Hand-over from the visit to the vehicle maker

The customer makes small transport vehicles for light factories and sells about 100 a year of a type, often altered to suit the site. They want a low, self-driving vehicle that follows black tape on the floor and has a powered roller conveyor on top. It is to bring totes to fixed conveyors, so that nobody has to lift them.

**Load and stations**
- Totes are 600 x 400 mm, weigh up to 30 kg full, and cross with the 600 mm side along the lane.
- Fixed conveyors stand on both sides of the lane, their ends 600 mm apart. Their roller tops are 700 mm above the floor (5 mm either way is fine), and the first roller is 30 mm in. They run at 15 m/min.
- Each station signals through an optical head at its middle, 394 mm above the floor.
- A tote may arrive up to 50 mm out of line. It can knock whatever holds it with 400 N across the lane, or 300 N along it.
- No tote may roll off while driving or after an emergency stop.

**Driving**
- 1 m/s, an 8-hour shift on one charge, and charging by cable.
- Tape curves go down to 600 mm radius. At junctions it must turn round inside a 1,250 mm circle.
- The floor is dry and level, with 6 mm joint strips. It must start against one fully loaded.
- People share the lanes, so ISO 3691-4 applies.
- Empty mass is at most 120 kg, so that two people can push a dead vehicle clear.
- Operators choose the route at the vehicle.

**The maker's means**
They have a general metal and assembly shop with machining, sheet work, welding and coating. Regular suppliers cover castings, mouldings, extrusions, springs, rubber, printed parts, circuit boards and catalogue drives.

**Design reasoning**

**1. What the lane and the joint strips demand**

Loaded, the vehicle weighs 136 kg, or 1,334 N, of which 106 kg is its empty mass. Three cases size it:
- starting with two castors against a 6 mm strip
- a 600 mm curve at 1 m/s, which is 1² / 0.6 = 1.7 m/s² sideways
- a tote's 400 N knock at roller height

**2. Two driven wheels in the middle, four castors**

A steered wheel with a fixed rear axle turns about that axle. With the axle 355 mm behind the middle, the nose would sweep a circle of about 1,770 mm. Two separately driven wheels at mid-length turn the vehicle about its own centre. The bumper corners then sweep sqrt(508.5² + 204²) = 548 mm, a circle of 1,096 mm.

**3. Wheels that keep their grip**

With six rigid wheels, a strip under the castors would lift the drive wheels, so each drive wheel is sprung with 10 mm of travel either way. On a 100 mm trailing arm, 160 N of traction would change the wheel load by 160 x 75 / 100 = 120 N, and take it off in one direction. I use an upright slide instead: a milled 6061 carrier on two 16 mm rods in sintered bushes.

- Two springs per wheel, 1.82 N/mm each and 54.5 mm compressed, give 198 N. The drive unit's own 7 kg makes that 266 N per wheel.
- Grip at a friction of 0.6: 0.6 x 532 = 319 N.
- Two castors carry (1,334 - 532) / 2 = 401 N. A 75 mm wheel meets a 6 mm step at 33°, so the push is 401 x 0.646 = 259 N, plus about 25 N of rolling drag.
- Torque per wheel: 284 x 0.075 / 2 = 10.7 N m. The bought 150 W gearmotor gives 8 N m rated and 12 N m peak.

Stiffer springs would grip better but unload the castors, which now keep over half of the empty vehicle's sprung weight.

Each gearmotor is 145 mm long, and only 204 mm lies between the carriers. The motors therefore sit 47 mm off the axle. The second unit is the first turned half round, and the motors pass with 4 mm between them.

**4. A bed that hands over across the gap**

Four 50 mm rollers at 120 mm pitch all lie under a centred 400 mm tote. Their tops are at 699 mm. A tote tips only when its centre passes the last axle, 180 mm from the middle. Its leading edge is then at 380 mm, 50 mm past the station's first roller.

One roller has a motor inside, and round belts link the other three. Four motor rollers at 4 A would need 16 A from an 8 A supply. At 1.5 N m the roller pushes with 1.5 / 0.025 = 60 N, enough for a 30 kg tote, whose rolling drag is about 0.05 x 294 = 15 N.

Polished 304 guides stand 676 mm apart and flare to 725 mm, so a tote 50 mm off line still enters.

**5. Holding the tote with the power off**

An emergency stop cuts the conveyor's supply, and with it the roller's electric braking. A plate on each side therefore rises 25 mm above the rollers. It runs on a miniature rail and is moved by a self-locking actuator, which stays where it is without current. A plate lowered for a handover thus stays down after an emergency stop, so the motor roller has a power-off brake of 1.5 N m, which holds the other three through their belts. With the same 60 N that drives a 30 kg tote, it stops one from 15 m/min in 30 x 0.25² / (2 x 60) = 0.016 m.

The rail must not take the knock alone, on a long lever. An acetal rest therefore stands 0.8 mm behind the plate, close to the tote, and once the plate bears on it, leaves about 376 x 32 / 68 = 177 N for the carriage. Until then the carriage takes the whole push. With 376 N square to the plate, 32 mm above the rest, the 136 x 3 mm section at the rest sees 376 x 32 / 204 = 59 MPa. Two pins in slots end the stroke and take the 400 x sin 20° = 137 N along the slide. Lowered, the plate's tip is at 669 mm, clear of the tote.

**6. Four posts and a deep housing**

A closed cabinet would bury the base's electrics. Four posts of 30 mm slotted extrusion leave 161 mm between deck and housing, so the end covers can lift 150 mm to be unplugged. The front posts' slots carry the conveyor's cables. If the frame holds the post heads square, a 400 N knock bends each post by 100 x 0.377 / 2 = 19 N m. Each foot has an M8 end screw and a gusset.

The housing reaches down to 376 mm because the actuators end at about 404 mm and the optical heads sit at 394 mm. Its ends slope up to free the space above nose and tail.

**7. Seeing people**

A laser scanner at each end has a 0.7 m stop field. Grip alone allows 319 / 136 = 2.3 m/s², so stopping from 1 m/s takes at least 0.2 m plus response time. The wheel brakes' torque isn't specified yet; it must be settled with their supplier, and the loaded stop measured against the field. Scanners, two-channel stop buttons and bumpers are wired to a safety relay with no controller between, and it drops two contactors and both wheel brakes. The bumpers are a last resort for slow docking.

**8. Processes for 100 a year**

Shapes change from site to site, so I avoid dedicated tools.
- Chassis: S235, 4 and 6 mm, laser-cut, bent and welded. Sheet at least as thick as its screw is tapped; thinner sheet gets clinch nuts.
- Skirt and end covers: 1.5 mm DC01, welded and powder-coated.
- Conveyor frame: 3 mm S235.
- Housing: DC01 sides and top shelves; 5052 for the lower shelves, band caps, slopes and belly, to keep weight off the top.
- Carriers: milled, both bearings' seat bored in one set-up.
- Guide rods and wheel shafts: C45, turned and ground.

Welding scatters the height between top plate and floor. Each drive unit is therefore screwed up under the top plate, where dowels set its place, and shims fill the gap at its foot.

**9. Bought parts**

- gearmotors with brake and hand release, wheels, castors, bearings, bushes
- 25.2 V, 60 Ah battery, converter, contactors, safety relay
- scanners, bumpers, camera, PC, 7-inch touchscreen
- rollers, belts, miniature rails, actuators, optical heads

A 40 Ah battery would hold only 5 % more than a shift takes, and ageing would use that up. At 80 % health, 60 Ah still gives 25.2 x 60 x 0.8 = 1,210 Wh, a quarter more than a shift takes. The castors swing close behind the bay, so the pack can't grow. It has 7 x 12 = 84 cells of 5 Ah, 21 mm thick and 70 mm long. In six staggered rows of 14 they take 312 x 115 mm of the 330 x 132 mm case, and weigh 84 x 0.07 = 5.9 kg of its 8.5 kg. A sunk handle would cut into them, so a webbing one lies flat on top.

**10. Order of assembly**

1. Press in the clinch nuts; weld and coat chassis, covers and conveyor frame.
2. Fit bumpers and castors.
3. Build each drive unit on the bench, lift it in from below, screw up its top bar, then shim the low bar.
4. Fit drivers, rail-mounted units, boards, camera, PC, battery and scanners.
5. Fit skirt, lights, screen, centre cover and posts.
6. Plug in and close the end covers and hatches.
7. Fit conveyor frame, stops, rollers, belts and axle clamps.
8. Fit guides, housing sides, end caps, slopes and belly.

For service, the end covers lift on looped leads. The battery lifts out by its handle once the tail cover, its strap and the leads over it are off. Levers behind the side hatches release the brakes when the battery is flat.

**11. Check against the brief**

| Target | Verdict |
|---|---|
| Rollers at 700 ± 5 mm | Met: 699 |
| 600 mm between stations | Met: 510 over both raised stops, 45 free each side |
| 600 x 400 tote, 50 mm off line | Met for the tote: 62 mm allowed at the flare. That leaves 12 for the vehicle's own stopping error, which is to be measured |
| 30 kg at 15 m/min, both ways | Met by rating: 573°/s on a 50 mm roller is 0.25 m/s, with 60 N of push |
| Optical heads at 394 mm | Met: 393.5, both sides |
| Knocks of 400 and 300 N | To be tested: the stop plate sees 59 MPa at its rest, but its root at the carriage, its bracket, the posts and the guides are not proved |
| No tote rolls off | To be tested: raised stops stay up without current, and where one is down the roller brake stops a tote in 16 mm |
| Follows black tape | To be tested |
| 1 m/s | Met: 764°/s on a 150 mm wheel |
| Charging by cable | Met: socket in the tail |
| 8 hours | To be tested: an estimated average of 120 W takes 120 x 8 = 960 of 1,512 Wh |
| 1,250 mm turning circle | Met: 1,096 |
| 600 mm curves | To be tested, slowed to 0.7 m/s |
| Start against a 6 mm strip | 284 N needed, 319 N of grip; to be tested |
| At most 120 kg | Met by estimate: 106 kg; to be weighed |
| ISO 3691-4 | Not met: the wheel brakes' torque and the curve limit's safety rating aren't settled, the scanners' is unconfirmed and they miss low obstacles; to be tested with their replacements |
| Route chosen at the vehicle | Met: touchscreen in the nose |
| 100 a year | Met: no dedicated tools |

The weak spots, and what must change:
- **Sight:** the scanners look out about 195 mm above the floor, below the housing, which overhangs the base by 50 mm on each side. They would miss a table edge, and anything on the floor that is lower than their view. Their safety rating is also unconfirmed, so safety scanners of PL d must replace them, set low enough to find a leg on the floor. They take room at opposite corners of nose and tail, because the screen would block a low view from the middle. A sensor at each end of the housing must stop the vehicle for whatever hangs into its path. What makes way for the scanners, and where the sensors sit and what they see, is still to be worked out.
- **Height:** with the loaded centre of mass near 400 mm and the tipping line about 110 mm out, it tips at 9.81 x 110 / 400 = 2.7 m/s². The tightest curve takes 1.7, at which the inner castors carry almost nothing, because the sprung wheels bear 532 N of the weight. The PC therefore slows it to 0.7 m/s there, 0.7² / 0.6 = 0.8 m/s². The I/O board works the same figure out from the speeds of both wheels, and stops the drivers above 1 m/s². A loaded emergency stop in the curve must prove the limit, and its safety rating is still to be settled. A tote's knock turns the vehicle with 400 x 0.7 = 280 N m, against 1,334 x 0.11 = 147 N m, so it rocks. It doesn't fall: the tote brings 30 x 0.25² / 2 = 0.9 J, and tipping over takes 1,334 x 0.015 = 20 J. How far it rocks must be tried at a station.
- **Ground clearance:** the screws under the drive units are 14 mm above the floor, which leaves 8 mm over a strip.

The model below doesn't have the safety scanners and the housing sensors yet. They, the wheel brakes' torque and measured stop, and the curve limit's proof and safety rating hold up its release.

design.py (build123d, millimetres) builds the pieces and their assembly, and ends with product, the parts list, where each made piece names the folder of its shop programs. Its other words: bodies: what moves as one, the first standing still; joins: how the copies of a body hold; joints: a tree, each at 0 in the pose drawn; stops: copies that meet at the end of a range; couples: gears, screws, belts and cables; rolls: how it runs on the floor; springs: their two ends; cables: drawn only; order: each copy with the way it comes from, and how far; show: about six seconds of the product at work; along: threaded on before the wire is fixed; carries: the load of its use; yearly: how many are made in a year; spec: the ratings, loads, sizes and flows of such a product; drives: what moves each axis; tools: tool points with their payload. Part 1 of 4:

FILE: design.py
"""Tape-following guided vehicle with a roller conveyor on four posts. The nose, with the screen, is at -x."""

import math
from functools import cache

from build123d import *


# ---------------------------------------------------------------- sheet and holes
SKIN, PANEL, RAIL, PLATE, THICK = 1.5, 2, 3, 4, 6  # the five gauges
EDGE_BREAK = 0.3  # laser-cut metal blanks are brushed on both faces before bending and coating; the break on their edges isn't drawn
CLEAR = {3: 3.4, 4: 4.5, 5: 5.5, 6: 6.6, 8: 9}
PITCH = {3: 0.5, 4: 0.7, 5: 0.8, 6: 1, 8: 1.25}
CLINCH = {3: (4.2, 6.3, 1.5), 4: (5.4, 7.9, 2), 5: (6.4, 8.7, 2), 6: (8.7, 11, 4)}  # self-clinching nuts: shank, body, height
GROMMET_HOLE, GROMMET_LIP, LEAD_HOLE, LEAD_LIP = 30, 3, 12, 2  # for looms and for single leads, whose plugs pass the bare hole
NOSE, TAIL = -1, 1

# ---------------------------------------------------------------- shell of the base
HALF_L, HALF_W, CORNER = 482, 200, 20
SKIRT_LOW, SKIRT_TOP, COVER_LOW, LOW_TOP, DECK = 25, 110, 111, 184, 213
HATCH_X, SEAM = 136, 1
BUMPER_NOTCH_X, BUMPER_NOTCH_Z = 461, 52
DECK_V = {NOSE: (311, 372, 32), TAIL: (342, 401, 91)}  # the V: x at the sides, x at its blunt tip, half width of the tip
RISER_LEAN = 18
SCANNER_X = {NOSE: 415, TAIL: 435}
SCANNER_Z, SCANNER_BOX = 135, 50
TONGUE_R, TONGUE_ANGLE, LIP_LOW = 24, 24, 202
LIGHT_TOP, LIGHT_X, LIGHT_Y = 126, (402, 409), (106, 120)  # the notch: its ends below and above
LENS_SET, LENS_W, LENS_H = 8, 12, 15
RECESS_Y, RECESS_Z, SCREEN_LEAN, BEZEL_H = 85, 67, 9.5, 118
BEZEL_PLAY = 0.5  # on each side in the recess, for the scatter of cutting and for the powder coat
BEZEL_Y = RECESS_Y - BEZEL_PLAY
WINDOW, WINDOW_AT = (150, 90), 50
STOP_BUTTON_Y, STOP_BUTTON_Z, BUTTON_HOLE = 155, 162, 16.2
NOSE_SCREW_Y, NOSE_SCREW_Z = 132, 164
NOSE_HATCH, NOSE_HATCH_T, NOSE_HATCH_AT, NOSE_HATCH_SCREW = (50, 26), 1, (-152, 159), (-172, 151)
NOSE_OPENING, NOSE_OPENING_AT = (22, 16), (-153, 160)  # behind the hatch
ANTENNA_X, ANTENNA_Y, ANTENNA_SWING = -385, 56, {-1: 18, 1: 23}  # each is swung back by hand
SWITCH_AT, SWITCH_HOLE, CHARGE_AT, CHARGE_HOLE = (-112, 154), (22, 30.2), (-152, 154), 20.2  # in the tail
RELEASE_AT, RESET_AT = (-44, 154), (44, 154)  # brake release and reset, in the tail
COVER_SCREW_X, COVER_SCREW_Y = 144, 158
END_SCREW_X, END_SCREW_Y = 468, {NOSE: 96, TAIL: 70}
HATCH_SCREW_X, HATCH_SCREW_Z = 130, (117, 199)
BUMPER_X, BUMPER_TIP, BUMPER_Z, BUMPER_Y, BUMPER_CAP = 462, 508.5, 34, 184, 20

# ---------------------------------------------------------------- chassis
FRAME_Y, FLOOR_Z, BULKHEAD_X, BAY_X, FRAME_X, TOP_X = 193, 30, 152, 280, 440, 162
CASTOR_X, CASTOR_Y, CASTOR_H, CASTOR_D, CASTOR_TRAIL, CASTOR_HOLES = 355, 125, 100, 75, 30, (51.5, 61.5)
CASTOR_WASHER = (14, 6.4, 2)
FLOOR_TOP, SHELF_Z, SHELF_X = FLOOR_Z + PLATE, CASTOR_H + THICK, 478
TOP_Z = DECK - SKIN - THICK
WAYS_Y, WAYS_Z = 22, (140, 183)  # cable ways in the bulkheads
BUMPER_LEAD = (443, 105)

# ---------------------------------------------------------------- drive units
WHEEL_D, WHEEL_W, WHEEL_Y, HUB_D, SHAFT_D = 150, 30, 145, 136, 20
AXLE_Z = WHEEL_D / 2
SHAFT_Y, COLLAR_D, KEY_Y, KEY_L, KEY_B, KEY_SEAT, KEY_HUB = 64, 26, (81, 159.5), 25, 6, 3.5, 2.8  # DIN 6885 A 6 x 6
WHEEL_BEARING, SHOULDER_D, SHOULDER_T = (20, 42, 12), 36, 3  # 6004
CARRIER, CARRIER_Y, PILOT = (140, 40, 60), 122, 3
CARRIER_IN, CARRIER_OUT = CARRIER_Y - CARRIER[1] / 2, CARRIER_Y + CARRIER[1] / 2
CARRIER_LOW, CARRIER_TOP = AXLE_Z - CARRIER[2] / 2, AXLE_Z + CARRIER[2] / 2
GEARBOX_HOLES, COUNTERBORE, MOTOR_X, RATIO = (62, 44), (11, 6.5), 47, 20
ROD_X, ROD_D, ROD_PLAY, ROD_HEAD, ROD_RELIEF, ROD_THREAD, ROD_FLATS = 52, 16, 0.04, 22, 2.5, 23, (19, 12)
ROD_SEAT, ROD_SPIGOT, LEAD_IN = 4, 3.5, 0.5  # the rods' ends stand in seats that are bored in both bars, H7
BUSH_D, BUSH_L, BUSH_FLANGE = 22, 16, (28, 3)
TRAVEL, BUFFER_T, BUFFER_D, BUFFER_GRIP = 10, 5, 23, 0.6
BAR_W, LOW_BAR_T, TOP_BAR_T, LOW_BAR_HOLE, TOP_BAR_HOLE = 36, 8, 15, 118, 88
DOWEL, DOWEL_X, DOWEL_PRESS, DOWEL_PLAY = (6, 20), 74, 0.01, 0.03  # they set the wheel's toe
SHIM, LOW_BAR_SLACK = (30, 35, 3), 8.5  # shim packs and wide holes take up what welding leaves between top plate and floor pans
ROD_FOOT = FLOOR_Z - SHIM[2]
ROD_L = TOP_Z - TOP_BAR_T - ROD_FOOT
ROD_STEP = CARRIER_TOP + BUSH_FLANGE[1] + TRAVEL + BUFFER_T - ROD_FOOT
# The springs give the wheels the grip to start over a 6 mm sill with a full load, and leave over half of the empty vehicle's sprung weight on the castors.
SPRING_D, SPRING_WIRE, SPRING_COILS, SPRING_FREE = 34, 2.5, 7, 140
SPRING_L = TOP_Z - TOP_BAR_T - CARRIER_TOP
LEVER_R, LEVER_ANGLE, LEVER_SWING, LEVER_HANDLE = 85, 55, 20, 90  # hand release of each brake

# ---------------------------------------------------------------- electrics in the base
VOLTS, LOGIC_VOLTS = 25.2, 24
BATTERY, BATTERY_X, STRAP_W, STRAP_HOLE, STRAP_GAP = (104, 330, 132), 216, 30, 180, 2
BATTERY_PAD, PAD_AT, STRAP_PAD = (30, 20, 10), (120, 70), (STRAP_W, 20, 3)  # soft foam, squeezed by a fifth and a third
BATTERY_GRIP = (25, 200, 1.5)
DRIVER, DRIVER_AT, DRIVER_HOLES = (96, 124, 34), (-214, 112), (70, 136)
SPEAKER_X, SPEAKER_HOLES, SPEAKER_H = -216, 53, 35
FRONT_RAIL_AT, REAR_RAIL_AT, DIN_HOLES, DIN_HIGH, DIN_DEPTH = (118, 140), (325, -28), 100, 7.5, 68  # top-hat rails EN 60715, 35 x 7.5
DIN_WIDTH = {"End clamp": 6, "Safety relay": 45, "Fuse block": 16, "Contactor": 36, "Charge fuse": 18, "Breaker": 36, "Logic fuse": 8, "Converter": 90}
DIN_ROWS = {"DIN rail": ["End clamp", "Safety relay", "Fuse block", "Contactor", "Contactor", "End clamp"],
            "Rear DIN rail": ["End clamp", "Logic fuse", "Charge fuse", "Breaker", "Converter", "End clamp"]}
DIN_L = {rail: sum(DIN_WIDTH[unit] for unit in row) + 2 for rail, row in DIN_ROWS.items()}
IO_BOARD, IO_AT, IO_HOLES, PCB, STANDOFF = (120, 90), (-122, 154), (110, 80), 1.6, 10
IO_PLUGS = {"tail": (-36, 33), "nose": (34, 33), "supply": (-51, 12), "relay": (-51, -12), "pc": (51, 0),
            "right driver": (-34, -35), "speaker": (-10, -35), "left driver": (30, -35)}
END_BOARD, END_BOARD_AT, END_HOLES = (110, 50), (345, 88), (100, 40)  # it gathers the leads at each end
END_PLUGS = {"safety": (-34, -9), "io": (-34, 9), "lamp": (-12, -16), "charger": (-12, 16), "scanner": (10, -16), "release": (4, 16), "reset": (18, 16),
             "light 1": (32, -16), "light 2": (32, 16), "button": (12, 0), "bumper": (40, 0)}
LIGHT_BOARD, LIGHT_AT, LIGHT_HOLES, LIGHT_PLUG = 44, (430, 148), ((-15, 6), (6, -15)), (-10, -10)
CAMERA_X, CAMERA_H, CAMERA_HOLES, CAMERA_WAY = -340, 30, 36, 20
HOOD, HOOD_LOW, LAMP_BOARD, LAMP_HOLES, LAMP_PLUG, LAMP_WAY = 96, 32, 76, 64, (0, 29), 31
PC, PC_AT, PC_HOLES = (100, 110, 36), (-334, -108), (70, 122)
STAND_L, STAND_W, STAND_HOLE = 44, 56, 40

# ---------------------------------------------------------------- posts and conveyor frame
POST, POST_R, POST_X, POST_Y, POST_CORE, GUSSET, GUSSET_HOLE = 30, 25, 120, 172, 6.8, 32, 19
SLOT_OPEN, SLOT_LIP, SLOT_W, SLOT_DEEP = 8, 2, 16.5, 9
POST_TOP = 590
POST_WAY, POST_WAY_BARB, SLOT_COVER_L = (20, 7), 0.8, 170  # under each front post a loom passes, with its plug, into the post's slot
POST_WAY_Y = POST_Y - POST / 2 + POST_WAY[1] / 2
BEAM_Y, BEAM_TOP, BEAM_FOOT, BEAM_HEAD = 150, 642, 32, 28
CHANNEL_X, CHANNEL_Y, CHANNEL_TABS, CHANNEL_WAY = 304, 225, (-120, 0, 120), (126, 618)
CARD, CARD_AT, CARD_HOLES = (64, 44, 22), (62, 622), 76
CONVEYOR_BOARD, CONVEYOR_BOARD_AT, CONVEYOR_HOLES = (120, 54), (-46, 623), (110, 44)
CONVEYOR_PLUGS = {"card supply": (-41, 19), "card": (-24, 21), "eye 2": (-8, 21), "button": (8, 21), "eye 1": (24, 21), "trunk": (53, 0), "power": (-53, 0),
                  "actuator 1": (-39, -21), "link 1": (-20, -21), "link 2": (20, -21), "actuator 2": (39, -21)}

# ---------------------------------------------------------------- conveyor housing
BAND_X, BAND_Y, BAND_R, BAND_LOW, BAND_TOP, BAND_SEAM = 405, 250, 60, 588, 687, 328
SHELF_TOP = BAND_TOP - PANEL
BAND_SCREW_Y, BAND_SCREW_X, SIDE_SCREW_X, BAND_SCREW_Z = 179, 336, 319, (600, 673)
TOP_SCREW, SHELF_SCREW_X = (314, 238), (320, 350)
BELLY_Z, BELLY_X, SLOPE, BELLY_R, THROAT_R, BELLY_SEAM, BELLY_Y = 376, 174, 57, 98.5, 41.5, 104, 247.5
THROAT_X = BELLY_X + (BAND_LOW - BELLY_Z) / math.tan(math.radians(SLOPE))
FLANGE_W, FLANGE_SCREW_Y, SLOPE_SCREW_AT, BELLY_SCREW_X = 20, 238, (147, 206), (60, 112)
NOTCH_X, NOTCH_Z, REST_SCREW, REST_T = 74, 670, (92, 664), 12
LINK_WINDOW, LINK_Z, LINK_SCREW = (47, 15), 393.5, (36, 399.5)
GUIDE_X, GUIDE_Y, GUIDE_TOP, GUIDE_T, WING_L, WING_ANGLE = 338, 172, 720, RAIL, 72, 20
ROOF = ((397, 723), (362, 729), (339, 722))  # eaves, ridge, inner edge
GUIDE_SCREW_X, GUIDE_SCREW_Y, ROOF_SCREW = 352, (-130, 40, 130), (387, 110)
GUIDE_FOOT, WING_FOOT, WING_NOTCH = 22, (32, 56), (7, 9)  # each wing has a foot with one screw, and a notch where it is bent
EYE_LEAD, EYE_WINDOW = (373, 152), 14
EYE_X, EYE_Y, EYE_Z, TOP_BUTTON_Y, TOP_BUTTON_Z, TOP_BUTTON_WAY = 369, 166, 704, -8, 707, 367
EYE_AXIS = EYE_Y - GUIDE_T - 5.5

# ---------------------------------------------------------------- rollers
ROLLER_D, ROLLER_L, ROLLER_Z, ROLLER_PITCH, ROLLER_WALL = 50, 600, 674, 120, 1.5
ROLLER_Y = [(k - 1.5) * ROLLER_PITCH for k in range(4)]
MOTOR_ROLLER, IDLERS = 2, (0, 1, 3)
GROOVES, GROOVE_VEE, BELT_D, BELT_PITCH_D = (50, 82), 60, 5, 44  # grooves from the rear end
HEAD_L, CAP_L, AXLE_D, HEXAGON, HEXAGON_PLAY, AXLE_FLOAT, AXLE_END = 100, 3, 12, 11, 0.2, 1, 314  # shafts of 11 across flats
CLAMP_Z, CLAMP_HALF = (652, 683), 194  # the strips that keep the shafts in their slots
CLAMP_SCREW_Z = 661

# ---------------------------------------------------------------- load stops: x along the vehicle, y up the slide, z outward
STOP_TIP, STOP_LEAN, STOP_W, STOP_T, STOP_STROKE = (255, 724.5), 20, 136, RAIL, 60
STOP_L, CARRIAGE_AT, CARRIAGE_HOLES, GUIDE_H, ROD_OUT = 152, -126, 20, 13, 9
RAIL_TOP, RAIL_L, RAIL_HOLES = -100, 120, (-110, -160, -210)  # miniature rail, size 12
# Two pins in slots of the plate end the stroke, and take the 137 N of a knock that go along the slide
STOP_FOOT, STOP_PIN_AT, STOP_PIN, STOP_PIN_HOLE, STOP_SLOT = 72, (24, -136), (8, 20), 6.1, 8.6
ACTUATOR_TOP, ACTUATOR_L, ACTUATOR_HOLES = -222, 112, (-238, -318)
BRACKET_W, BRACKET_SCREW_X, BRACKET_SCREW_Y, ARM_X, ARM_SCREW = (80, 36), (28, 86), 133, (72, 100), (80, 661)

# ================================================================ helpers
UP, DOWN, AFT, FORE, FAR, NEAR = (0, 0, 1), (0, 0, -1), (1, 0, 0), (-1, 0, 0), (0, 1, 0), (0, -1, 0)
ON = (Align.CENTER, Align.CENTER, Align.MIN)
HOME, TURN = Location(), Rot(0, 0, 180)
BOTH = (-1, 1)


def sin(angle):
    return math.sin(math.radians(angle))


def cos(angle):
    return math.cos(math.radians(angle))


def tan(angle):
    return math.tan(math.radians(angle))


def level(z):
    return Plane.XY.offset(z)


def across(x):
    """Sketch plane in y and z; it extrudes towards +x."""
    return Plane.YZ.offset(x)


def along(y):
    """Sketch plane in x and z; it extrudes towards -y."""
    return Plane.XZ.offset(-y)


def facing(point, way, x_way=None):
    """A place whose z points that way."""
    return Plane(origin=point, x_dir=x_way, z_dir=way).location


def grid(size, x=0, y=0):
    return [(x + i * size[0] / 2, y + j * size[1] / 2) for i in BOTH for j in BOTH]


def twice(places):
    """The places, and the same again turned half round the vehicle."""
    return [turn * place for turn in (HOME, TURN) for place in places]


def mirrored(points):
    """Half an outline, with its mirror image about the sketch's y axis."""
    return [*points, *((-p[0], *p[1:]) for p in reversed(points))]


def outline(plane, corners):
    """A sketch through corners (u, v) or (u, v, radius)."""
    with BuildSketch(plane) as sketch:
        Polygon(*(c[:2] for c in corners), align=None)
        for u, v, radius in (c for c in corners if len(c) == 3):
            fillet(sketch.vertices().sort_by_distance((u, v, 0))[0], radius)
    return sketch.sketch


def strip(plane, line, t):
    """The section of a bent strip. One face follows the line, the metal lies to its left; a corner's third value is its inside radius, else t."""
    points = [Vector(*p[:2]) for p in line]
    normals = [Vector(a.Y - b.Y, b.X - a.X).normalized() for a, b in zip(points, points[1:])]
    face, back = [], []
    for p, given, before, after in zip(points, line, [normals[0], *normals], [*normals, normals[-1]]):
        q = p + (before + after) * (t / (1 + before.dot(after)))
        turn, r = before.cross(after).Z, given[2] if len(given) == 3 else t
        radii = ((), ()) if abs(turn) < 1e-9 else ((r + t,), (r,)) if turn > 0 else ((r,), (r + t,))
        face.append((p.X, p.Y, *radii[0]))
        back.append((q.X, q.Y, *radii[1]))
    return outline(plane, face + back[::-1])


def flange(a, b, inward, way, length, t):
    """Folds a flange, with its reliefs, from the edge a to b of a panel's outer face."""
    run = Vector(b) - Vector(a)
    plane = Plane(a, inward, Vector(inward).cross(Vector(way)))
    relief = outline(Plane(Vector(a) - run.normalized() * t, inward, plane.z_dir), [(-t, -t), (2.5 * t, -t), (2.5 * t, 2 * t), (-t, 2 * t)])
    extrude(relief, run.length + 2 * t, dir=run.normalized(), mode=Mode.SUBTRACT)
    extrude(strip(plane, [(0, length), (0, 0), (3 * t, 0)], t), run.length, dir=run.normalized())


def block(xs, ys, zs, mode=Mode.ADD):
    with Locations((sum(xs) / 2, sum(ys) / 2, sum(zs) / 2)):
        Box(*(abs(b - a) for a, b in (xs, ys, zs)), mode=mode)


def boss(places, d, height, mode=Mode.ADD):
    with Locations(*places):
        Cylinder(d / 2, height, align=ON, mode=mode)


def holes(places, d, depth=12):
    """Holes down from the places. One of a thread's own diameter is tapped."""
    with Locations(*places), Locations((0, 0, -depth)):
        Cylinder(d / 2, depth + 0.5, align=ON, mode=Mode.SUBTRACT)


def turned(profile):
    """The half section (radius, z) of a round piece, to be revolved about z."""
    return outline(Plane.XZ, profile)


# ================================================================ where the screws go
SCREEN = Plane((-HALF_L + 0.5, 0, RECESS_Z + 0.4), NEAR, (-cos(SCREEN_LEAN), 0, sin(SCREEN_LEAN)))  # the bezel's face
STOP = Plane((0, *STOP_TIP), FORE, (0, cos(STOP_LEAN), -sin(STOP_LEAN))).location  # the raised plate's outer face
STOP_PLATES = [STOP, TURN * STOP * Pos(0, -STOP_STROKE, 0)]  # the far one is up, the near one down
STOP_PINS = twice([STOP * Pos(s * STOP_PIN_AT[0], STOP_PIN_AT[1], -STOP_T - GUIDE_H) for s in BOTH])
BULKHEAD_FACE = -BULKHEAD_X - PLATE
IO_PLANE = Plane((BULKHEAD_FACE, *IO_AT), NEAR, FORE).location
CHANNEL_FACE = CHANNEL_X + RAIL
CARD_PLANE, CONVEYOR_PLANE = (Plane((-CHANNEL_FACE, *at), NEAR, FORE).location for at in (CARD_AT, CONVEYOR_BOARD_AT))
END_PLANES = [Pos(e * END_BOARD_AT[0], END_BOARD_AT[1], SHELF_Z) * Rot(0, 0, 90 - 90 * e) for e in BOTH]
DIN_PLANES = {"DIN rail": Pos(BULKHEAD_FACE, *FRONT_RAIL_AT), "Rear DIN rail": Pos(*REAR_RAIL_AT, SHELF_Z) * Rot(0, 90, 0)}  # -x is out of each
CORNERS = [(end, side) for end in BOTH for side in BOTH]
LIGHT_TURN = {(1, 1): 0, (-1, 1): 90, (-1, -1): 180, (1, -1): 270}
LIGHT_PLANES = [Pos(e * LIGHT_AT[0], s * LIGHT_AT[1], SHELF_Z) * Rot(0, 0, LIGHT_TURN[e, s]) for e, s in CORNERS]
POST_PLANES = [Pos(e * POST_X, s * POST_Y, DECK) * Rot(0, 0, LIGHT_TURN[e, s]) for e, s in CORNERS]
GUSSET_PLANES = [facing((e * (POST_X - POST / 2), s * POST_Y, DECK), UP, (-e, 0, 0)) for e, s in CORNERS]
LAMP_Z = CASTOR_H - SKIN - STANDOFF
LENS_HOLES = [(404, HALF_W - LENS_SET - LENS_W / 2), (HALF_L - LENS_SET - LENS_W / 2, 108)]
LEDGE_HOLE = (388, 184)
SHELF_WAYS = [Pos(TOP_BUTTON_WAY, -TOP_BUTTON_Y, SHELF_TOP), *(Pos(EYE_LEAD[0], s * EYE_LEAD[1], SHELF_TOP) for s in BOTH)]


def on_wing(end, side, distance, out=0, z=SHELF_TOP):
    """A point so far along a guide's wing from its bend, and so far behind its face."""
    return (end * (GUIDE_X + distance * sin(WING_ANGLE) + out * cos(WING_ANGLE)), side * (GUIDE_Y + distance * cos(WING_ANGLE) - out * sin(WING_ANGLE)), z)


def on_slope(distance, y):
    """A place on the rear slope panel, so far up the slope from its lower corner."""
    out = Vector(sin(SLOPE), 0, -cos(SLOPE))
    return facing(Vector(BELLY_X + distance * cos(SLOPE), y, BELLY_Z + distance * sin(SLOPE)) + out * SKIN, out)


STANDOFFS = {"io": [IO_PLANE * Pos(*at) for at in grid(IO_HOLES)],
             "lamp": [facing((*at, CASTOR_H - SKIN), DOWN) for at in grid((LAMP_HOLES,) * 2, CAMERA_X)],
             "end": [plane * Pos(*at) for plane in END_PLANES for at in grid(END_HOLES)],
             "light": [plane * Pos(*at) for plane in LIGHT_PLANES for at in LIGHT_HOLES],
             "conveyor": [CONVEYOR_PLANE * Pos(*at) for at in grid(CONVEYOR_HOLES)]}
ALL_STANDOFFS = [place for places in STANDOFFS.values() for place in places]

# name: standard, thread, length, places
SCREWS = {
    "Castor screw": ("ISO7380", 6, 10, [facing((x, y, CASTOR_H - 2.5 - CASTOR_WASHER[2]), DOWN) for e, s in CORNERS for x, y in grid(CASTOR_HOLES, e * CASTOR_X, s * CASTOR_Y)]),
    "Bumper screw": ("ISO4762", 4, 10, twice([facing((BUMPER_X - PLATE, y, BUMPER_Z), FORE) for y in (-150, 0, 150)])),
    "Rod screw": ("ISO7380", 8, 25, twice([facing((s * ROD_X, CARRIER_Y, z), way) for z, way in ((TOP_Z, UP), (ROD_FOOT - LOW_BAR_T, DOWN)) for s in BOTH])),
    "Gearbox screw": ("ISO4762", 6, 45, twice([facing((x, CARRIER_OUT - COUNTERBORE[1], z), FAR) for x, z in grid(GEARBOX_HOLES, 0, AXLE_Z)])),
    "Wheel screw": ("ISO4762", 8, 20, twice([facing((0, WHEEL_Y + WHEEL_W + RAIL, AXLE_Z), FAR)])),
    "Top bar screw": ("ISO4762", 5, 20, twice([facing((s * TOP_BAR_HOLE, CARRIER_Y, TOP_Z - TOP_BAR_T), DOWN) for s in BOTH])),
    "Low bar screw": ("ISO7380", 6, 25, twice([facing((s * LOW_BAR_HOLE, CARRIER_Y, ROD_FOOT - LOW_BAR_T - CASTOR_WASHER[2]), DOWN) for s in BOTH])),
    "Strap screw": ("ISO4762", 4, 6, [Pos(BATTERY_X, s * STRAP_HOLE, FLOOR_TOP + PANEL) for s in BOTH]),
    "Driver screw": ("ISO4762", 4, 8, [Pos(x, y, FLOOR_TOP + RAIL) for s in BOTH for x, y in grid(DRIVER_HOLES, DRIVER_AT[0], s * DRIVER_AT[1])]),
    "Speaker screw": ("ISO4762", 3, 6, [Pos(x, y, FLOOR_TOP + PANEL) for x, y in grid((SPEAKER_HOLES,) * 2, SPEAKER_X)]),
    "DIN rail screw": ("ISO7380", 4, 6, [plane * facing((-1, s * DIN_HOLES / 2, 0), FORE) for plane in DIN_PLANES.values() for s in BOTH]),
    "Board screw": ("ISO7380", 3, 6, [place * Pos(0, 0, STANDOFF + PCB) for place in ALL_STANDOFFS]),
    "Camera screw": ("ISO4762", 3, 8, [Pos(*at, SHELF_Z + RAIL) for at in grid((CAMERA_HOLES,) * 2, CAMERA_X)]),
    "PC screw": ("ISO4762", 4, 8, [Pos(*at, SHELF_Z + RAIL) for at in grid(PC_HOLES, *PC_AT)]),
    "Scanner screw": ("ISO4762", 3, 8, [facing((e * SCANNER_X[e] + s * 12, s * 16, SCANNER_Z - PANEL), DOWN) for e, s in CORNERS]),
    "Stand screw": ("ISO4762", 4, 8, [Pos(e * SCANNER_X[e], s * STAND_HOLE, SHELF_Z + PANEL) for e, s in CORNERS]),
    "Stay screw": ("ISO4762", 4, 8, [Pos(x, s * y, SHELF_Z + PANEL) for x, y in ((-430, 73), (440, END_SCREW_Y[TAIL])) for s in BOTH]),
    "Ledge screw": ("ISO4762", 4, 10, [Pos(e * LEDGE_HOLE[0], s * LEDGE_HOLE[1], SKIRT_TOP) for e, s in CORNERS]),
    "Lens screw": ("ISO7380", 3, 25, [Pos(e * x, s * y, SKIRT_TOP + LENS_H) for e, s in CORNERS for x, y in LENS_HOLES]),
    "Display screw": ("ISO7380", 4, 8, [SCREEN.location * Pos(s * 51, 103, 0) for s in BOTH]),
    "Cover screw": ("ISO7380", 4, 6, [Pos(e * x, s * y, z) for e in BOTH for s in BOTH
                                      for x, y, z in ((COVER_SCREW_X, COVER_SCREW_Y, DECK), (END_SCREW_X, END_SCREW_Y[e], LOW_TOP))]),
    "Nose screw": ("ISO7380", 3, 6, [facing((-HALF_L - proud, y, z), FORE) for proud, y, z in (
        (NOSE_HATCH_T, -NOSE_SCREW_Y, NOSE_SCREW_Z), (0, NOSE_SCREW_Y, NOSE_SCREW_Z), (NOSE_HATCH_T, *NOSE_HATCH_SCREW))]),
    "Hatch screw": ("ISO7380", 3, 8, twice([facing((s * HATCH_SCREW_X, HALF_W, z), FAR) for s in BOTH for z in HATCH_SCREW_Z])),
    "Post screw": ("ISO4762", 8, 25, [facing((e * POST_X, s * POST_Y, TOP_Z), DOWN) for e, s in CORNERS]),
    "Gusset screw": ("ISO4762", 6, 12, [plane * place for place in (Pos(GUSSET_HOLE, 0, PLATE), facing((PLATE, 0, GUSSET_HOLE), AFT)) for plane in GUSSET_PLANES]),
    "Beam screw": ("ISO4762", 8, 20, [Pos(e * POST_X, s * POST_Y, POST_TOP + RAIL) for e, s in CORNERS]),
    "Rail screw": ("ISO4762", 3, 8, twice([STOP * Pos(0, at, -STOP_T - GUIDE_H + 3.5) for at in RAIL_HOLES])),
    "Carriage screw": ("ISO7380", 3, 6, [plate * Pos(*at) for plate in STOP_PLATES for at in grid((CARRIAGE_HOLES,) * 2, 0, CARRIAGE_AT)]),
    "Actuator screw": ("ISO4762", 4, 10, twice([STOP * facing((0, at, -STOP_T - GUIDE_H - PLATE), DOWN) for at in ACTUATOR_HOLES])),
    "Rod end screw": ("ISO4762", 4, 10, [plate * facing((0, STOP_T - STOP_L, ROD_OUT), FAR) for plate in STOP_PLATES]),
    "Bracket screw": ("ISO4762", 4, 10, twice([Pos(s * x, BRACKET_SCREW_Y, BEAM_TOP + PLATE) for x in BRACKET_SCREW_X for s in BOTH])),
    "Rest screw": ("ISO7380", 4, 12, twice([facing((s * ARM_SCREW[0], BAND_Y - PANEL - REST_T - PLATE, ARM_SCREW[1]), NEAR) for s in BOTH])),
    "Card screw": ("ISO4762", 4, 8, [CARD_PLANE * Pos(s * CARD_HOLES / 2, 0, RAIL) for s in BOTH]),
    "Clamp screw": ("ISO4762", 5, 8, twice([facing((-CHANNEL_FACE - RAIL, y, CLAMP_SCREW_Z), FORE) for y in CHANNEL_TABS])),
    "Shelf screw": ("ISO7380", 4, 8, twice([facing((x, y, z), way) for x, z, way in zip(SHELF_SCREW_X, (SHELF_TOP, BAND_LOW), (UP, DOWN)) for y in CHANNEL_TABS])),
    "Guide screw": ("ISO7380", 4, 8, twice([*(Pos(GUIDE_SCREW_X, y, SHELF_TOP + GUIDE_T) for y in GUIDE_SCREW_Y),
                                            *(Pos(on_wing(TAIL, s, sum(WING_FOOT) / 2, GUIDE_SCREW_X - GUIDE_X, SHELF_TOP + GUIDE_T)) for s in BOTH)])),
    "Roof screw": ("ISO7380", 3, 5, twice([facing((ROOF_SCREW[0], s * ROOF_SCREW[1], SHELF_TOP - PANEL), DOWN) for s in BOTH])),
    "Eye screw": ("ISO7380", 3, 10, [facing((-EYE_X, s * EYE_Y, EYE_Z + dz), (0, s, 0)) for s in BOTH for dz in (-8, 10)]),
    "Band screw": ("ISO7380", 4, 6, twice([place for s in BOTH for z in BAND_SCREW_Z
                                           for place in (facing((BAND_X, s * BAND_SCREW_Y, z), AFT), facing((BAND_SCREW_X, s * BAND_Y, z), (0, s, 0)))])),
    "Side screw": ("ISO7380", 4, 6, twice([*(facing((s * SIDE_SCREW_X, BAND_Y, z), FAR) for s in BOTH for z in BAND_SCREW_Z),
                                           *(Pos(s * TOP_SCREW[0], TOP_SCREW[1], BAND_TOP) for s in BOTH)])),
    "Fitting screw": ("ISO7380", 4, 10, twice([facing((s * x, BAND_Y, z), FAR) for x, z in (REST_SCREW, LINK_SCREW) for s in BOTH])),
    "Belly screw": ("ISO7380", 4, 6, twice([*(on_slope(at, s * FLANGE_SCREW_Y) for at in SLOPE_SCREW_AT for s in BOTH),
                                            *(facing((x, s * FLANGE_SCREW_Y, BELLY_Z - SKIN), DOWN) for x in BELLY_SCREW_X for s in BOTH)])),
}


def screws(name):
    return SCREWS[name][3]


def nut_seats(name, grip, which=slice(None)):
    return name, [place * facing((0, 0, -grip), DOWN) for place in screws(name)[which]]


# Where a sheet is thinner than its screw, a self-clinching nut is pressed into its back
NUT_SEATS = dict([nut_seats("Low bar screw", CASTOR_WASHER[2] + LOW_BAR_T + SHIM[2] + PLATE), nut_seats("Cover screw", SKIN + PANEL, slice(1, None, 2)),
                  nut_seats("Bracket screw", PLATE + RAIL), nut_seats("Card screw", 2 * RAIL),
                  nut_seats("Clamp screw", 2 * RAIL), nut_seats("Shelf screw", PANEL + RAIL), nut_seats("Guide screw", GUIDE_T + PANEL), nut_seats("Roof screw", PANEL + SKIN),
                  nut_seats("Band screw", 2 * PANEL), nut_seats("Side screw", 2 * PANEL), nut_seats("Belly screw", SKIN + PANEL)])
NUT_SEATS["Nose screw"] = [*(facing((SKIN + PANEL - HALF_L, s * NOSE_SCREW_Y, NOSE_SCREW_Z), AFT) for s in BOTH), facing((SKIN - HALF_L, *NOSE_HATCH_SCREW), AFT)]
NUTS = {d: [(name, seat) for name, seats in NUT_SEATS.items() if SCREWS[name][1] == d for seat in seats] for d in CLINCH}


def clinched(*names):
    for name in names:
        holes(NUT_SEATS[name], CLINCH[SCREWS[name][1]][0], PLATE + 1)


def clearance(*names, depth=6):
    for name in names:
        holes(screws(name), CLEAR[SCREWS[name][1]], depth)


def tapped(*names):
    for name in names:
        holes(screws(name), SCREWS[name][1], SCREWS[name][2] + 6)


# ================================================================ shell of the base
def deck_edge(end, ahead=0):
    """The V of a raised deck, from side to side, moved out by so much."""
    side_x, tip_x, tip_y = DECK_V[end]
    slope = (tip_x - side_x) / (HALF_W - tip_y)
    shift = ahead * math.hypot(1, slope)
    half = [(side_x + slope * SKIN + shift, HALF_W - SKIN), (tip_x + ahead, tip_y + (shift - ahead) / slope)]
    return [(end * x, -y) for x, y in half] + [(end * x, y) for x, y in half[::-1]]


RISER_H = DECK - SKIN - LOW_TOP
RISER_RUN = RISER_H * tan(RISER_LEAN)


def tongue(end, back):
    """The line round the tongue over a scanner, from x = back on one side to the other."""
    apex = SCANNER_X[end] + TONGUE_R / sin(TONGUE_ANGLE)
    half = (apex - back) * tan(TONGUE_ANGLE)
    return (end * back, -end * half), (end * apex, 0), (end * back, end * half)


def shape_wall(end):
    """Steps a cover's wall down to the low top, and notches it for the corner lights."""
    foot, top, out = deck_edge(end, RISER_RUN)[0][0], deck_edge(end)[0][0], end * (HALF_L + 5)
    step = [(foot, LOW_TOP), (out, LOW_TOP), (out, DECK + 1), (top, DECK + 1), (top, DECK - SKIN)]
    extrude(outline(Plane.XZ, step), HALF_W + 1, both=True, mode=Mode.SUBTRACT)
    side_notch = [(end * LIGHT_X[0], COVER_LOW), (end * LIGHT_X[1], LIGHT_TOP, 4), (out, LIGHT_TOP), (out, COVER_LOW)]
    for side in BOTH:
        extrude(outline(along(side * HALF_W), side_notch), CORNER, both=True, mode=Mode.SUBTRACT)
        end_notch = [(side * LIGHT_Y[0], COVER_LOW), (side * LIGHT_Y[1], LIGHT_TOP, 4), (side * HALF_W, LIGHT_TOP), (side * HALF_W, COVER_LOW)]
        extrude(outline(across(end * HALF_L), end_notch), CORNER, both=True, mode=Mode.SUBTRACT)


def make_skirt():
    with BuildPart() as skirt:
        line = [(HALF_L, 0.1), *((e * HALF_L, s * HALF_W, CORNER - SKIN) for e, s in ((1, 1), (-1, 1), (-1, -1), (1, -1))), (HALF_L, -0.1)]
        extrude(strip(level(SKIRT_LOW), line, SKIN), SKIRT_TOP - SKIRT_LOW)  # butt-welded at the tail
        for end in BOTH:
            block((end * BUMPER_NOTCH_X, end * HALF_L), (-HALF_W, HALF_W), (SKIRT_LOW, BUMPER_NOTCH_Z), Mode.SUBTRACT)
        block((-HALF_L, -BUMPER_NOTCH_X), (-RECESS_Y, RECESS_Y), (RECESS_Z, SKIRT_TOP), Mode.SUBTRACT)
    return skirt.part


def make_ledge():
    x, y, wide = HALF_L - SKIN, HALF_W - SKIN, 24
    with BuildPart() as ledge:
        extrude(outline(level(SHELF_Z), [(380, y), (x, y, CORNER - SKIN), (x, 100), (x - wide, 100, 3), (x - wide, y - wide, 3), (380, y - wide, 3)]), PLATE)
        clearance("Ledge screw")
        holes(screws("Lens screw"), PLATE + 0.5, 25)
    return ledge.part


def make_lens():
    x, y = HALF_L - LENS_SET, HALF_W - LENS_SET
    x0, y0 = LIGHT_X[0] - 6, LIGHT_Y[0] - 6
    with BuildPart() as lens:
        extrude(outline(level(SKIRT_TOP), [(x0, y, 2), (x, y, CORNER - LENS_SET), (x, y0, 2), (x - LENS_W, y0, 2), (x - LENS_W, y - LENS_W, 4), (x0, y - LENS_W, 2)]), LENS_H)
        clearance("Lens screw", depth=LENS_H)
    return lens.part


def nose_wall(side):
    line = [(-HALF_L, side * RECESS_Y), (-HALF_L, side * HALF_W, CORNER - SKIN), (-HATCH_X - SEAM, side * HALF_W)]
    with BuildPart() as wall:
        extrude(strip(level(COVER_LOW), line[::-side], SKIN), DECK - COVER_LOW)
        shape_wall(NOSE)
        holes([facing((-HALF_L, STOP_BUTTON_Y, STOP_BUTTON_Z), FORE)], BUTTON_HOLE)
        holes(screws("Nose screw")[:2], CLEAR[3])
        holes(NUT_SEATS["Nose screw"][2:], CLINCH[3][0])
        with BuildSketch(across(-HALF_L)):
            with Locations(NOSE_OPENING_AT):
                RectangleRounded(*NOSE_OPENING, 2)
        extrude(amount=SKIN, mode=Mode.SUBTRACT)
    return wall.part


def make_nose_hatch():
    with BuildPart() as hatch:
        with BuildSketch(across(-HALF_L)):
            with Locations(NOSE_HATCH_AT):
                RectangleRounded(*NOSE_HATCH, 2)
        extrude(amount=-NOSE_HATCH_T)
        clearance("Nose screw")
    return hatch.part


def make_near_nose_wall():
    return nose_wall(-1)


def make_far_nose_wall():
    return nose_wall(1)


def make_tail_wall():
    line = [(HATCH_X + SEAM, -HALF_W), (HALF_L, -HALF_W, CORNER - SKIN), (HALF_L, HALF_W, CORNER - SKIN), (HATCH_X + SEAM, HALF_W)]
    with BuildPart() as wall:
        extrude(strip(level(COVER_LOW), line, SKIN), DECK - COVER_LOW)
        shape_wall(TAIL)
        holes([facing((HALF_L, *at), AFT) for at in ((STOP_BUTTON_Y, STOP_BUTTON_Z), RESET_AT)], BUTTON_HOLE)
        holes([facing((HALF_L, *CHARGE_AT), AFT)], CHARGE_HOLE)
        with Locations(*(facing((HALF_L, *at), AFT, FAR) for at in (SWITCH_AT, RELEASE_AT))):
            Box(*SWITCH_HOLE, 4 * SKIN, mode=Mode.SUBTRACT)
    return wall.part


def low_top(end):
    x, y, gap = end * (HALF_L - SKIN), HALF_W - SKIN, SCANNER_BOX / 2
    with BuildPart() as top:
        extrude(outline(level(LOW_TOP - SKIN), [*deck_edge(end, -4), (x, y, CORNER - SKIN), (x, -y, CORNER - SKIN)]), SKIN)
        holes([Pos(end * SCANNER_X[end], 0, LOW_TOP)], 2 * gap)
        block((end * SCANNER_X[end], end * (DECK_V[end][1] + RISER_RUN + 1)), (-gap, gap), (LOW_TOP - SKIN, LOW_TOP), Mode.SUBTRACT)
        clearance("Cover screw")
        if end == NOSE:
            block((x, SCREEN.from_local_coords((0, BEZEL_H, -PANEL)).X + 0.3), (-RECESS_Y, RECESS_Y), (LOW_TOP - SKIN, LOW_TOP), Mode.SUBTRACT)
            holes([Pos(ANTENNA_X, s * ANTENNA_Y, LOW_TOP) for s in BOTH], 6.5)  # SMA bulkhead jacks
    return top.part


def make_nose_top():
    return low_top(NOSE)


def make_tail_top():
    return low_top(TAIL)


def riser(end):
    """The leaning strip between a low top and its deck, folded at the two corners of the V."""
    edge = [Vector(*p, DECK - SKIN) for p in deck_edge(end)]
    with BuildPart() as form:
        block((0, end * HALF_L), (SKIN - HALF_W, HALF_W - SKIN), (LOW_TOP + SKIN * sin(RISER_LEAN), DECK - SKIN))
        for a, b in zip(edge, edge[1:]):
            out = (b - a).cross(Vector(UP)).normalized() * end
            split(bisect_by=Plane(a, z_dir=out * cos(RISER_LEAN) + Vector(UP) * sin(RISER_LEAN)), keep=Keep.BOTTOM)
        fillet([e for e in form.edges() if abs(e.center().Y) < HALF_W / 2 and abs(e.center().X) > HATCH_X and abs(e.tangent_at().Z) > 0.5], 2 * SKIN)
    with BuildPart() as band:
        thicken([face for face in form.faces() if 0.1 < face.normal_at().Z < 0.9], -SKIN)
    return band.part


def make_nose_riser():
    return riser(NOSE)


def make_tail_riser():
    return riser(TAIL)


def deck(end):
    back, y = end * (HATCH_X + SEAM), HALF_W - SKIN
    first, apex, last = tongue(end, DECK_V[end][1] - 15)
    with BuildPart() as plate:
        extrude(outline(level(DECK - SKIN), [(back, -y), *deck_edge(end, 0.3), (back, y)]), SKIN)
        extrude(outline(level(DECK - SKIN), [first, (*apex, TONGUE_R), last]), SKIN)
        clearance("Cover screw")
    return plate.part


def make_nose_deck():
    return deck(NOSE)


def make_tail_deck():
    return deck(TAIL)


def lip(end):
    first, apex, last = tongue(end, DECK_V[end][1] + 4)
    with BuildPart() as band:
        extrude(strip(level(LIP_LOW), [first, (*apex, TONGUE_R - SKIN), last], SKIN), DECK - SKIN - LIP_LOW)
    return band.part


def make_nose_lip():
    return lip(NOSE)


def make_tail_lip():
    return lip(TAIL)


def post_holes(longer=0):
    """A hole under each post for its screw, and beside each front one the way for a loom."""
    with BuildSketch(level(DECK)) as openings:
        with GridLocations(2 * POST_X, 2 * POST_Y, 2, 2):
            Circle(CLEAR[8] / 2)
        with Locations(*((-POST_X, s * POST_WAY_Y) for s in BOTH)):
            RectangleRounded(POST_WAY[0] + longer, POST_WAY[1], 1.5)
    return openings.sketch


def make_centre_cover():
    with BuildPart() as cover:
        block((-HATCH_X, HATCH_X), (-HALF_W, HALF_W), (DECK - SKIN, DECK))
        extrude(post_holes(longer=2), -SKIN, mode=Mode.SUBTRACT)  # room for the grommets' barbs
        holes(screws("Gusset screw")[:4], CLEAR[6])
    return cover.part


def make_side_hatch():
    with BuildPart() as hatch:
        with BuildSketch(along(HALF_W)):
            with Locations((0, (COVER_LOW + DECK - PANEL) / 2)):
                RectangleRounded(2 * HATCH_X, DECK - PANEL - COVER_LOW, 2)
        extrude(amount=RAIL)
        clearance("Hatch screw")
    return hatch.part


def make_bezel():
    with BuildPart() as bezel:
        with BuildSketch(SCREEN):
            Rectangle(2 * BEZEL_Y, BEZEL_H, align=(Align.CENTER, Align.MIN))
            with Locations((0, WINDOW_AT)):
                Rectangle(*WINDOW, mode=Mode.SUBTRACT)
        extrude(amount=-PANEL)
        clearance("Display screw")
    return bezel.part


def cheek(side):
    front, top, y = SKIN - HALF_L, LOW_TOP - SKIN, BEZEL_Y + PANEL
    with BuildPart() as plate:
        corners = [(front, RECESS_Z - 4), (front, top), (-448, top), (-418, 130), (-418, SHELF_Z), (-450, SHELF_Z), (-468, RECESS_Z - 4)]
        extrude(outline(along(side * (y - PANEL / 2)), corners), PANEL / 2, both=True)
        flange((front + 4, side * BEZEL_Y, top), (-456, side * BEZEL_Y, top), DOWN, (0, side, 0), 19, PANEL)
        flange((-442, side * y, SHELF_Z), (-418, side * y, SHELF_Z), UP, (0, -side, 0), 22, PANEL)
        flange((front, side * BEZEL_Y, NOSE_SCREW_Z - 8), (front, side * BEZEL_Y, NOSE_SCREW_Z + 8), AFT, (0, side, 0), NOSE_SCREW_Y + 7 - BEZEL_Y, PANEL)
        clinched("Cover screw", "Nose screw")
        clearance("Stay screw")
    return plate.part


def make_near_cheek():
    return cheek(-1)


def make_far_cheek():
    return cheek(1)


# ================================================================ posts and conveyor housing
def post_section():
    """30 x 30 profile with one round corner and two 8 mm slots."""
    h = POST / 2
    slot = [(SLOT_OPEN / 2, -h), (SLOT_OPEN / 2, SLOT_LIP - h), (SLOT_W / 2, SLOT_LIP - h), (SLOT_W / 2, 4.5 - h), (3.75, SLOT_DEEP - h)]
    slot = mirrored(slot)
    with BuildSketch() as section:
        add(outline(Plane.XY, [(-h, -h, 2), (h, -h, 2), (h, h, POST_R), (-h, h, 2)]))
        for points in (slot, [p[::-1] for p in slot]):
            add(outline(Plane.XY, points), mode=Mode.SUBTRACT)
        Circle(POST_CORE / 2, mode=Mode.SUBTRACT)
    with BuildSketch() as void:
        with Locations((h - POST_R, h - POST_R)):
            Circle(POST_R - 2)
        with Locations((-4, -4)):
            Rectangle(POST, POST, align=Align.MIN, mode=Mode.INTERSECT)
        Circle(6, mode=Mode.SUBTRACT)
        fillet(void.vertices(), 0.8)
    return section.sketch - void.sketch


POST_THREAD = 22


def make_post():
    with BuildPart() as post:
        extrude(post_section(), POST_TOP - DECK)
        holes([Pos(0, 0, POST_TOP - DECK), facing((0, 0, 0), DOWN)], 8, POST_THREAD)
    return post.part


def make_band_cap():
    line = [(BAND_SEAM, -BAND_Y), (BAND_X, -BAND_Y, BAND_R - PANEL), (BAND_X, BAND_Y, BAND_R - PANEL), (BAND_SEAM, BAND_Y)]
    with BuildPart() as cap:
        extrude(strip(level(BAND_LOW), line, PANEL), BAND_TOP - BAND_LOW)
        clearance("Band screw")
    return cap.part


def shelf(z, way):
    """A plate that fills the band at height z, with tabs for the band and the sides folded that way."""
    x, y = BAND_X - PANEL, BAND_Y - PANEL
    extrude(outline(level(z), [(CHANNEL_FACE, -y), (x, -y, BAND_R - PANEL), (x, y, BAND_R - PANEL), (CHANNEL_FACE, y)]), PANEL, dir=way)
    for s in BOTH:
        flange((CHANNEL_FACE, s * y, z), (BAND_X - BAND_R - PANEL, s * y, z), (0, -s, 0), way, FLANGE_W, PANEL)
        flange((x, s * (BAND_SCREW_Y - 9), z), (x, s * (BAND_SCREW_Y + 9), z), FORE, way, FLANGE_W, PANEL)
    clinched("Band screw", "Side screw")
    clearance("Shelf screw")


def make_top_shelf():
    with BuildPart() as plate:
        shelf(SHELF_TOP, DOWN)
        clinched("Guide screw")
        clearance("Roof screw")
        holes(SHELF_WAYS, LEAD_HOLE)  # for leads
    return plate.part


def make_bottom_shelf():
    with BuildPart() as plate:
        shelf(BAND_LOW, UP)
    return plate.part


def make_housing_side():
    x, y = BAND_SEAM - 0.5, BAND_Y
    half = [(BELLY_X, BELLY_Z, BELLY_R), (THROAT_X, BAND_LOW, THROAT_R), (BAND_X, BAND_LOW), (BAND_X, BAND_TOP), (NOTCH_X, BAND_TOP), (NOTCH_X, NOTCH_Z, 4)]
    first, last = BELLY_R * tan(SLOPE / 2) + PANEL, (BAND_LOW - BELLY_Z) / sin(SLOPE) - THROAT_R * tan(SLOPE / 2) - PANEL
    with BuildPart() as side:
        extrude(outline(along(y), mirrored(half)), PANEL)
        block((-x, x), (y - PANEL, y), (BELLY_Z, BAND_TOP), Mode.INTERSECT)
        flange((first - BELLY_X, y, BELLY_Z), (BELLY_X - first, y, BELLY_Z), UP, NEAR, FLANGE_W, PANEL)
        for s in BOTH:
            flange((s * NOTCH_X, y, BAND_TOP), (s * x, y, BAND_TOP), DOWN, NEAR, FLANGE_W, PANEL)
            ends = [(s * (BELLY_X + at * cos(SLOPE)), y, BELLY_Z + at * sin(SLOPE)) for at in (first, last)]
            flange(*ends, (-s * sin(SLOPE), 0, cos(SLOPE)), NEAR, FLANGE_W, PANEL)
        with BuildSketch(along(y)):
            with Locations((0, LINK_Z)):
                RectangleRounded(*LINK_WINDOW, 1.5)
        extrude(amount=PANEL, mode=Mode.SUBTRACT)
        clearance("Side screw", "Fitting screw")
        clinched("Belly screw")
    return side.part


def make_slope_panel():
    line = [(GUIDE_X, BAND_LOW), (THROAT_X, BAND_LOW, THROAT_R - SKIN), (BELLY_X, BELLY_Z, BELLY_R), (BELLY_SEAM + 0.5, BELLY_Z)]
    room = POST / 2 + 1.5
    with BuildPart() as panel:
        extrude(strip(Plane.XZ, line, SKIN), BELLY_Y, both=True)
        for s in BOTH:
            block((0, POST_X + room), (s * POST_Y - room, s * POST_Y + room), (BELLY_Z - 5, BELLY_Z + 5), Mode.SUBTRACT)
        clearance("Belly screw")
    return panel.part


def make_belly_floor():
    with BuildPart() as floor:
        block((-BELLY_SEAM, BELLY_SEAM), (-BELLY_Y, BELLY_Y), (BELLY_Z - SKIN, BELLY_Z))
        clearance("Belly screw")
    return floor.part

def tote_guide(end):
    tip_x, tip_y = GUIDE_X + WING_L * sin(WING_ANGLE), GUIDE_Y + WING_L * cos(WING_ANGLE)
    line = [(end * tip_x, tip_y), (end * GUIDE_X, GUIDE_Y), (end * GUIDE_X, -GUIDE_Y), (end * tip_x, -tip_y)]
    with BuildPart() as guide:
        extrude(strip(level(SHELF_TOP), line[::end], GUIDE_T), GUIDE_TOP - SHELF_TOP)
        fillet([e for e in guide.edges().group_by(Axis.Z)[-1] if abs(e.center().Y) > tip_y - GUIDE_T], 25)
        flange((end * GUIDE_X, -EYE_Y, SHELF_TOP), (end * GUIDE_X, EYE_Y, SHELF_TOP), UP, (end, 0, 0), GUIDE_FOOT, GUIDE_T)
        for s in BOTH:
            flange(*(on_wing(end, s, at) for at in WING_FOOT), UP, (end * cos(WING_ANGLE), -s * sin(WING_ANGLE), 0), GUIDE_FOOT, GUIDE_T)
            half, deep = WING_NOTCH[0] / 2, WING_NOTCH[1]
            notch = [*((end * (GUIDE_X + out), s * (GUIDE_Y - half)) for out in (-1, 2 * GUIDE_T)), *(on_wing(end, s, half, out)[:2] for out in (2 * GUIDE_T, -1))]
            extrude(outline(level(GUIDE_TOP), notch), deep, dir=DOWN, mode=Mode.SUBTRACT)
        if end == NOSE:
            for s in BOTH:
                block((-GUIDE_X - 12, -EYE_X - 13), (s * (EYE_Y - 24), s * EYE_Y), (SHELF_TOP, SHELF_TOP + GUIDE_T))
                flange((-EYE_X + 12, s * EYE_Y, SHELF_TOP), (-EYE_X - 13, s * EYE_Y, SHELF_TOP), (0, -s, 0), UP, GUIDE_TOP - SHELF_TOP + 1, GUIDE_T)
                holes([facing((-GUIDE_X, s * EYE_AXIS, EYE_Z + 5), AFT)], EYE_WINDOW, 2 * GUIDE_T)
                holes([Pos(-EYE_LEAD[0], s * EYE_LEAD[1], SHELF_TOP + GUIDE_T)], LEAD_HOLE)
            clearance("Eye screw")
        clearance("Guide screw")
    return guide.part


def make_front_guide():
    return tote_guide(NOSE)


def make_rear_guide():
    return tote_guide(TAIL)


def guide_roof(end):
    x = end * ROOF[0][0]
    with BuildPart() as roof:
        extrude(strip(Plane.XZ, [(x, SHELF_TOP), *((end * u, v) for u, v in ROOF)][::end], SKIN), GUIDE_Y, both=True)
        flange((x, -135, SHELF_TOP), (x, 135, SHELF_TOP), UP, (-end, 0, 0), 17, SKIN)
        clinched("Roof screw")
        if end == NOSE:
            holes([facing((x, TOP_BUTTON_Y, TOP_BUTTON_Z), FORE)], BUTTON_HOLE)
    return roof.part


def make_front_roof():
    return guide_roof(NOSE)


def make_rear_roof():
    return guide_roof(TAIL)


# ================================================================ chassis
def make_side_frame():
    half = [(BAY_X, FLOOR_Z), (BAY_X + 30, 70), (FRAME_X, 70, 5), (FRAME_X, SHELF_Z), (TOP_X + 30, SHELF_Z, 10), (TOP_X, TOP_Z - 20), (TOP_X, TOP_Z + THICK)]
    with BuildPart() as frame:
        extrude(outline(along(FRAME_Y + PLATE), mirrored(half)), PLATE)
        extrude(outline(along(FRAME_Y + PLATE), mirrored([(115, 118, 10), (115, 190, 10)])), PLATE, mode=Mode.SUBTRACT)  # behind the hatch
        tapped("Hatch screw")
    return frame.part


def make_bulkhead():
    with BuildPart() as wall:
        block((BULKHEAD_FACE, -BULKHEAD_X), (-FRAME_Y, FRAME_Y), (FLOOR_TOP, TOP_Z))
        holes([facing((BULKHEAD_FACE, s * WAYS_Y, z), FORE) for s in BOTH for z in WAYS_Z], GROMMET_HOLE)
        holes(STANDOFFS["io"], 3)
        tapped("DIN rail screw")
    return wall.part


def make_floor_pan():
    """The front pan; the rear one is the same, turned round."""
    with BuildPart() as pan:
        extrude(strip(Plane.XZ, [(-BAY_X, CASTOR_H), (-BAY_X, FLOOR_Z), (8 - BULKHEAD_X, FLOOR_Z)], PLATE), FRAME_Y, both=True)
        for s in BOTH:  # tongues for the drive units' low bars
            a, b = s * CARRIER_Y - BAR_W / 2, s * CARRIER_Y + BAR_W / 2
            extrude(outline(level(FLOOR_Z), [(-BULKHEAD_X, a), (10 - LOW_BAR_HOLE, a, 4), (10 - LOW_BAR_HOLE, b, 4), (-BULKHEAD_X, b)]), PLATE)
        with Locations((SPEAKER_X, 0, FLOOR_TOP)):
            with HexLocations(6, 4, 3):
                Hole(3.5)
        clinched("Low bar screw")
        tapped("Driver screw", "Speaker screw")
        holes([TURN * place for place in screws("Strap screw")], 4)
    return pan.part


def castor_deck(end):
    back, front = end * (BAY_X - 7), end * SHELF_X
    with BuildPart() as plate:
        extrude(outline(level(CASTOR_H), [(back, -FRAME_Y), (front, -FRAME_Y, 16), (front, FRAME_Y, 16), (back, FRAME_Y)]), THICK)
        holes([Pos(end * BUMPER_LEAD[0], end * BUMPER_LEAD[1], SHELF_Z)], LEAD_HOLE)
        tapped("Castor screw", "DIN rail screw", "Stand screw", "Stay screw", "Ledge screw", "Lens screw")
        holes(STANDOFFS["lamp"] + STANDOFFS["end"] + STANDOFFS["light"], 3)
        if end == NOSE:
            block((front, -446), (-RECESS_Y - 3, RECESS_Y + 3), (CASTOR_H, SHELF_Z), Mode.SUBTRACT)  # the screen hangs here
            holes([Pos(CAMERA_X, 0, SHELF_Z)], CAMERA_WAY)
            holes([Pos(CAMERA_X, LAMP_WAY, SHELF_Z)], LEAD_HOLE)
            tapped("Camera screw", "PC screw")
    return plate.part


def make_front_deck():
    return castor_deck(NOSE)


def make_rear_deck():
    return castor_deck(TAIL)


def make_end_plate():
    with BuildPart() as plate:
        half = [(185, BUMPER_Z - 14, 4), (185, CASTOR_H), (RECESS_Y + 7, CASTOR_H), (RECESS_Y + 7, 56, 6)]
        extrude(outline(across(BUMPER_X - PLATE), mirrored(half)), PLATE)
        clearance("Bumper screw")
        holes([facing((BUMPER_X, BUMPER_LEAD[1], BUMPER_Z), AFT)], LEAD_HOLE)
    return plate.part


def make_top_plate():
    with BuildPart() as plate:
        block((-TOP_X, TOP_X), (-FRAME_Y, FRAME_Y), (TOP_Z, TOP_Z + THICK))
        with BuildSketch(level(TOP_Z)):
            RectangleRounded(240, 180, 20)
            with GridLocations(2 * ROD_X, 2 * CARRIER_Y, 2, 2):  # room for the heads of the rods' screws
                Circle(8)
            with Locations(*((DOWEL_X, s * CARRIER_Y) for s in BOTH)):  # of each drive unit's dowels, one has a slot and one a reamed hole
                SlotCenterToCenter(2, DOWEL[0] + 0.1)
        extrude(amount=THICK, mode=Mode.SUBTRACT)
        holes([Pos(-DOWEL_X, s * CARRIER_Y, TOP_Z + THICK) for s in BOTH], DOWEL[0] + DOWEL_PLAY)
        extrude(post_holes(), -SKIN - THICK, mode=Mode.SUBTRACT)
        holes(screws("Gusset screw")[:4], 6)
        tapped("Top bar screw", "Cover screw")
    return plate.part


def make_battery_strap():
    y, top = BATTERY[1] / 2 + 1, FLOOR_TOP + BATTERY[2] + STRAP_GAP
    with BuildPart() as strap:
        extrude(strip(across(BATTERY_X), mirrored([(-STRAP_HOLE - 9, FLOOR_TOP), (-y, FLOOR_TOP), (-y, top)]), PANEL), STRAP_W / 2, both=True)
        clearance("Strap screw")
    return strap.part


def make_scanner_stand():
    x, y = SCANNER_X[TAIL], STAND_W / 2 - PANEL
    with BuildPart() as stand:
        extrude(strip(across(x), mirrored([(-STAND_HOLE - 8, SHELF_Z), (-y, SHELF_Z), (-y, SCANNER_Z - PANEL)]), PANEL), STAND_L / 2, both=True)
        clearance("Scanner screw", "Stand screw")
    return stand.part


def make_tail_stay():
    with BuildPart() as stay:
        line = [(432, SHELF_Z), (END_SCREW_X - 12, SHELF_Z), (END_SCREW_X - 12, LOW_TOP - SKIN - PANEL), (END_SCREW_X + 8, LOW_TOP - SKIN - PANEL)]
        extrude(strip(along(END_SCREW_Y[TAIL]), line, PANEL), 10, both=True)
        clearance("Stay screw")
        clinched("Cover screw")
    return stay.part
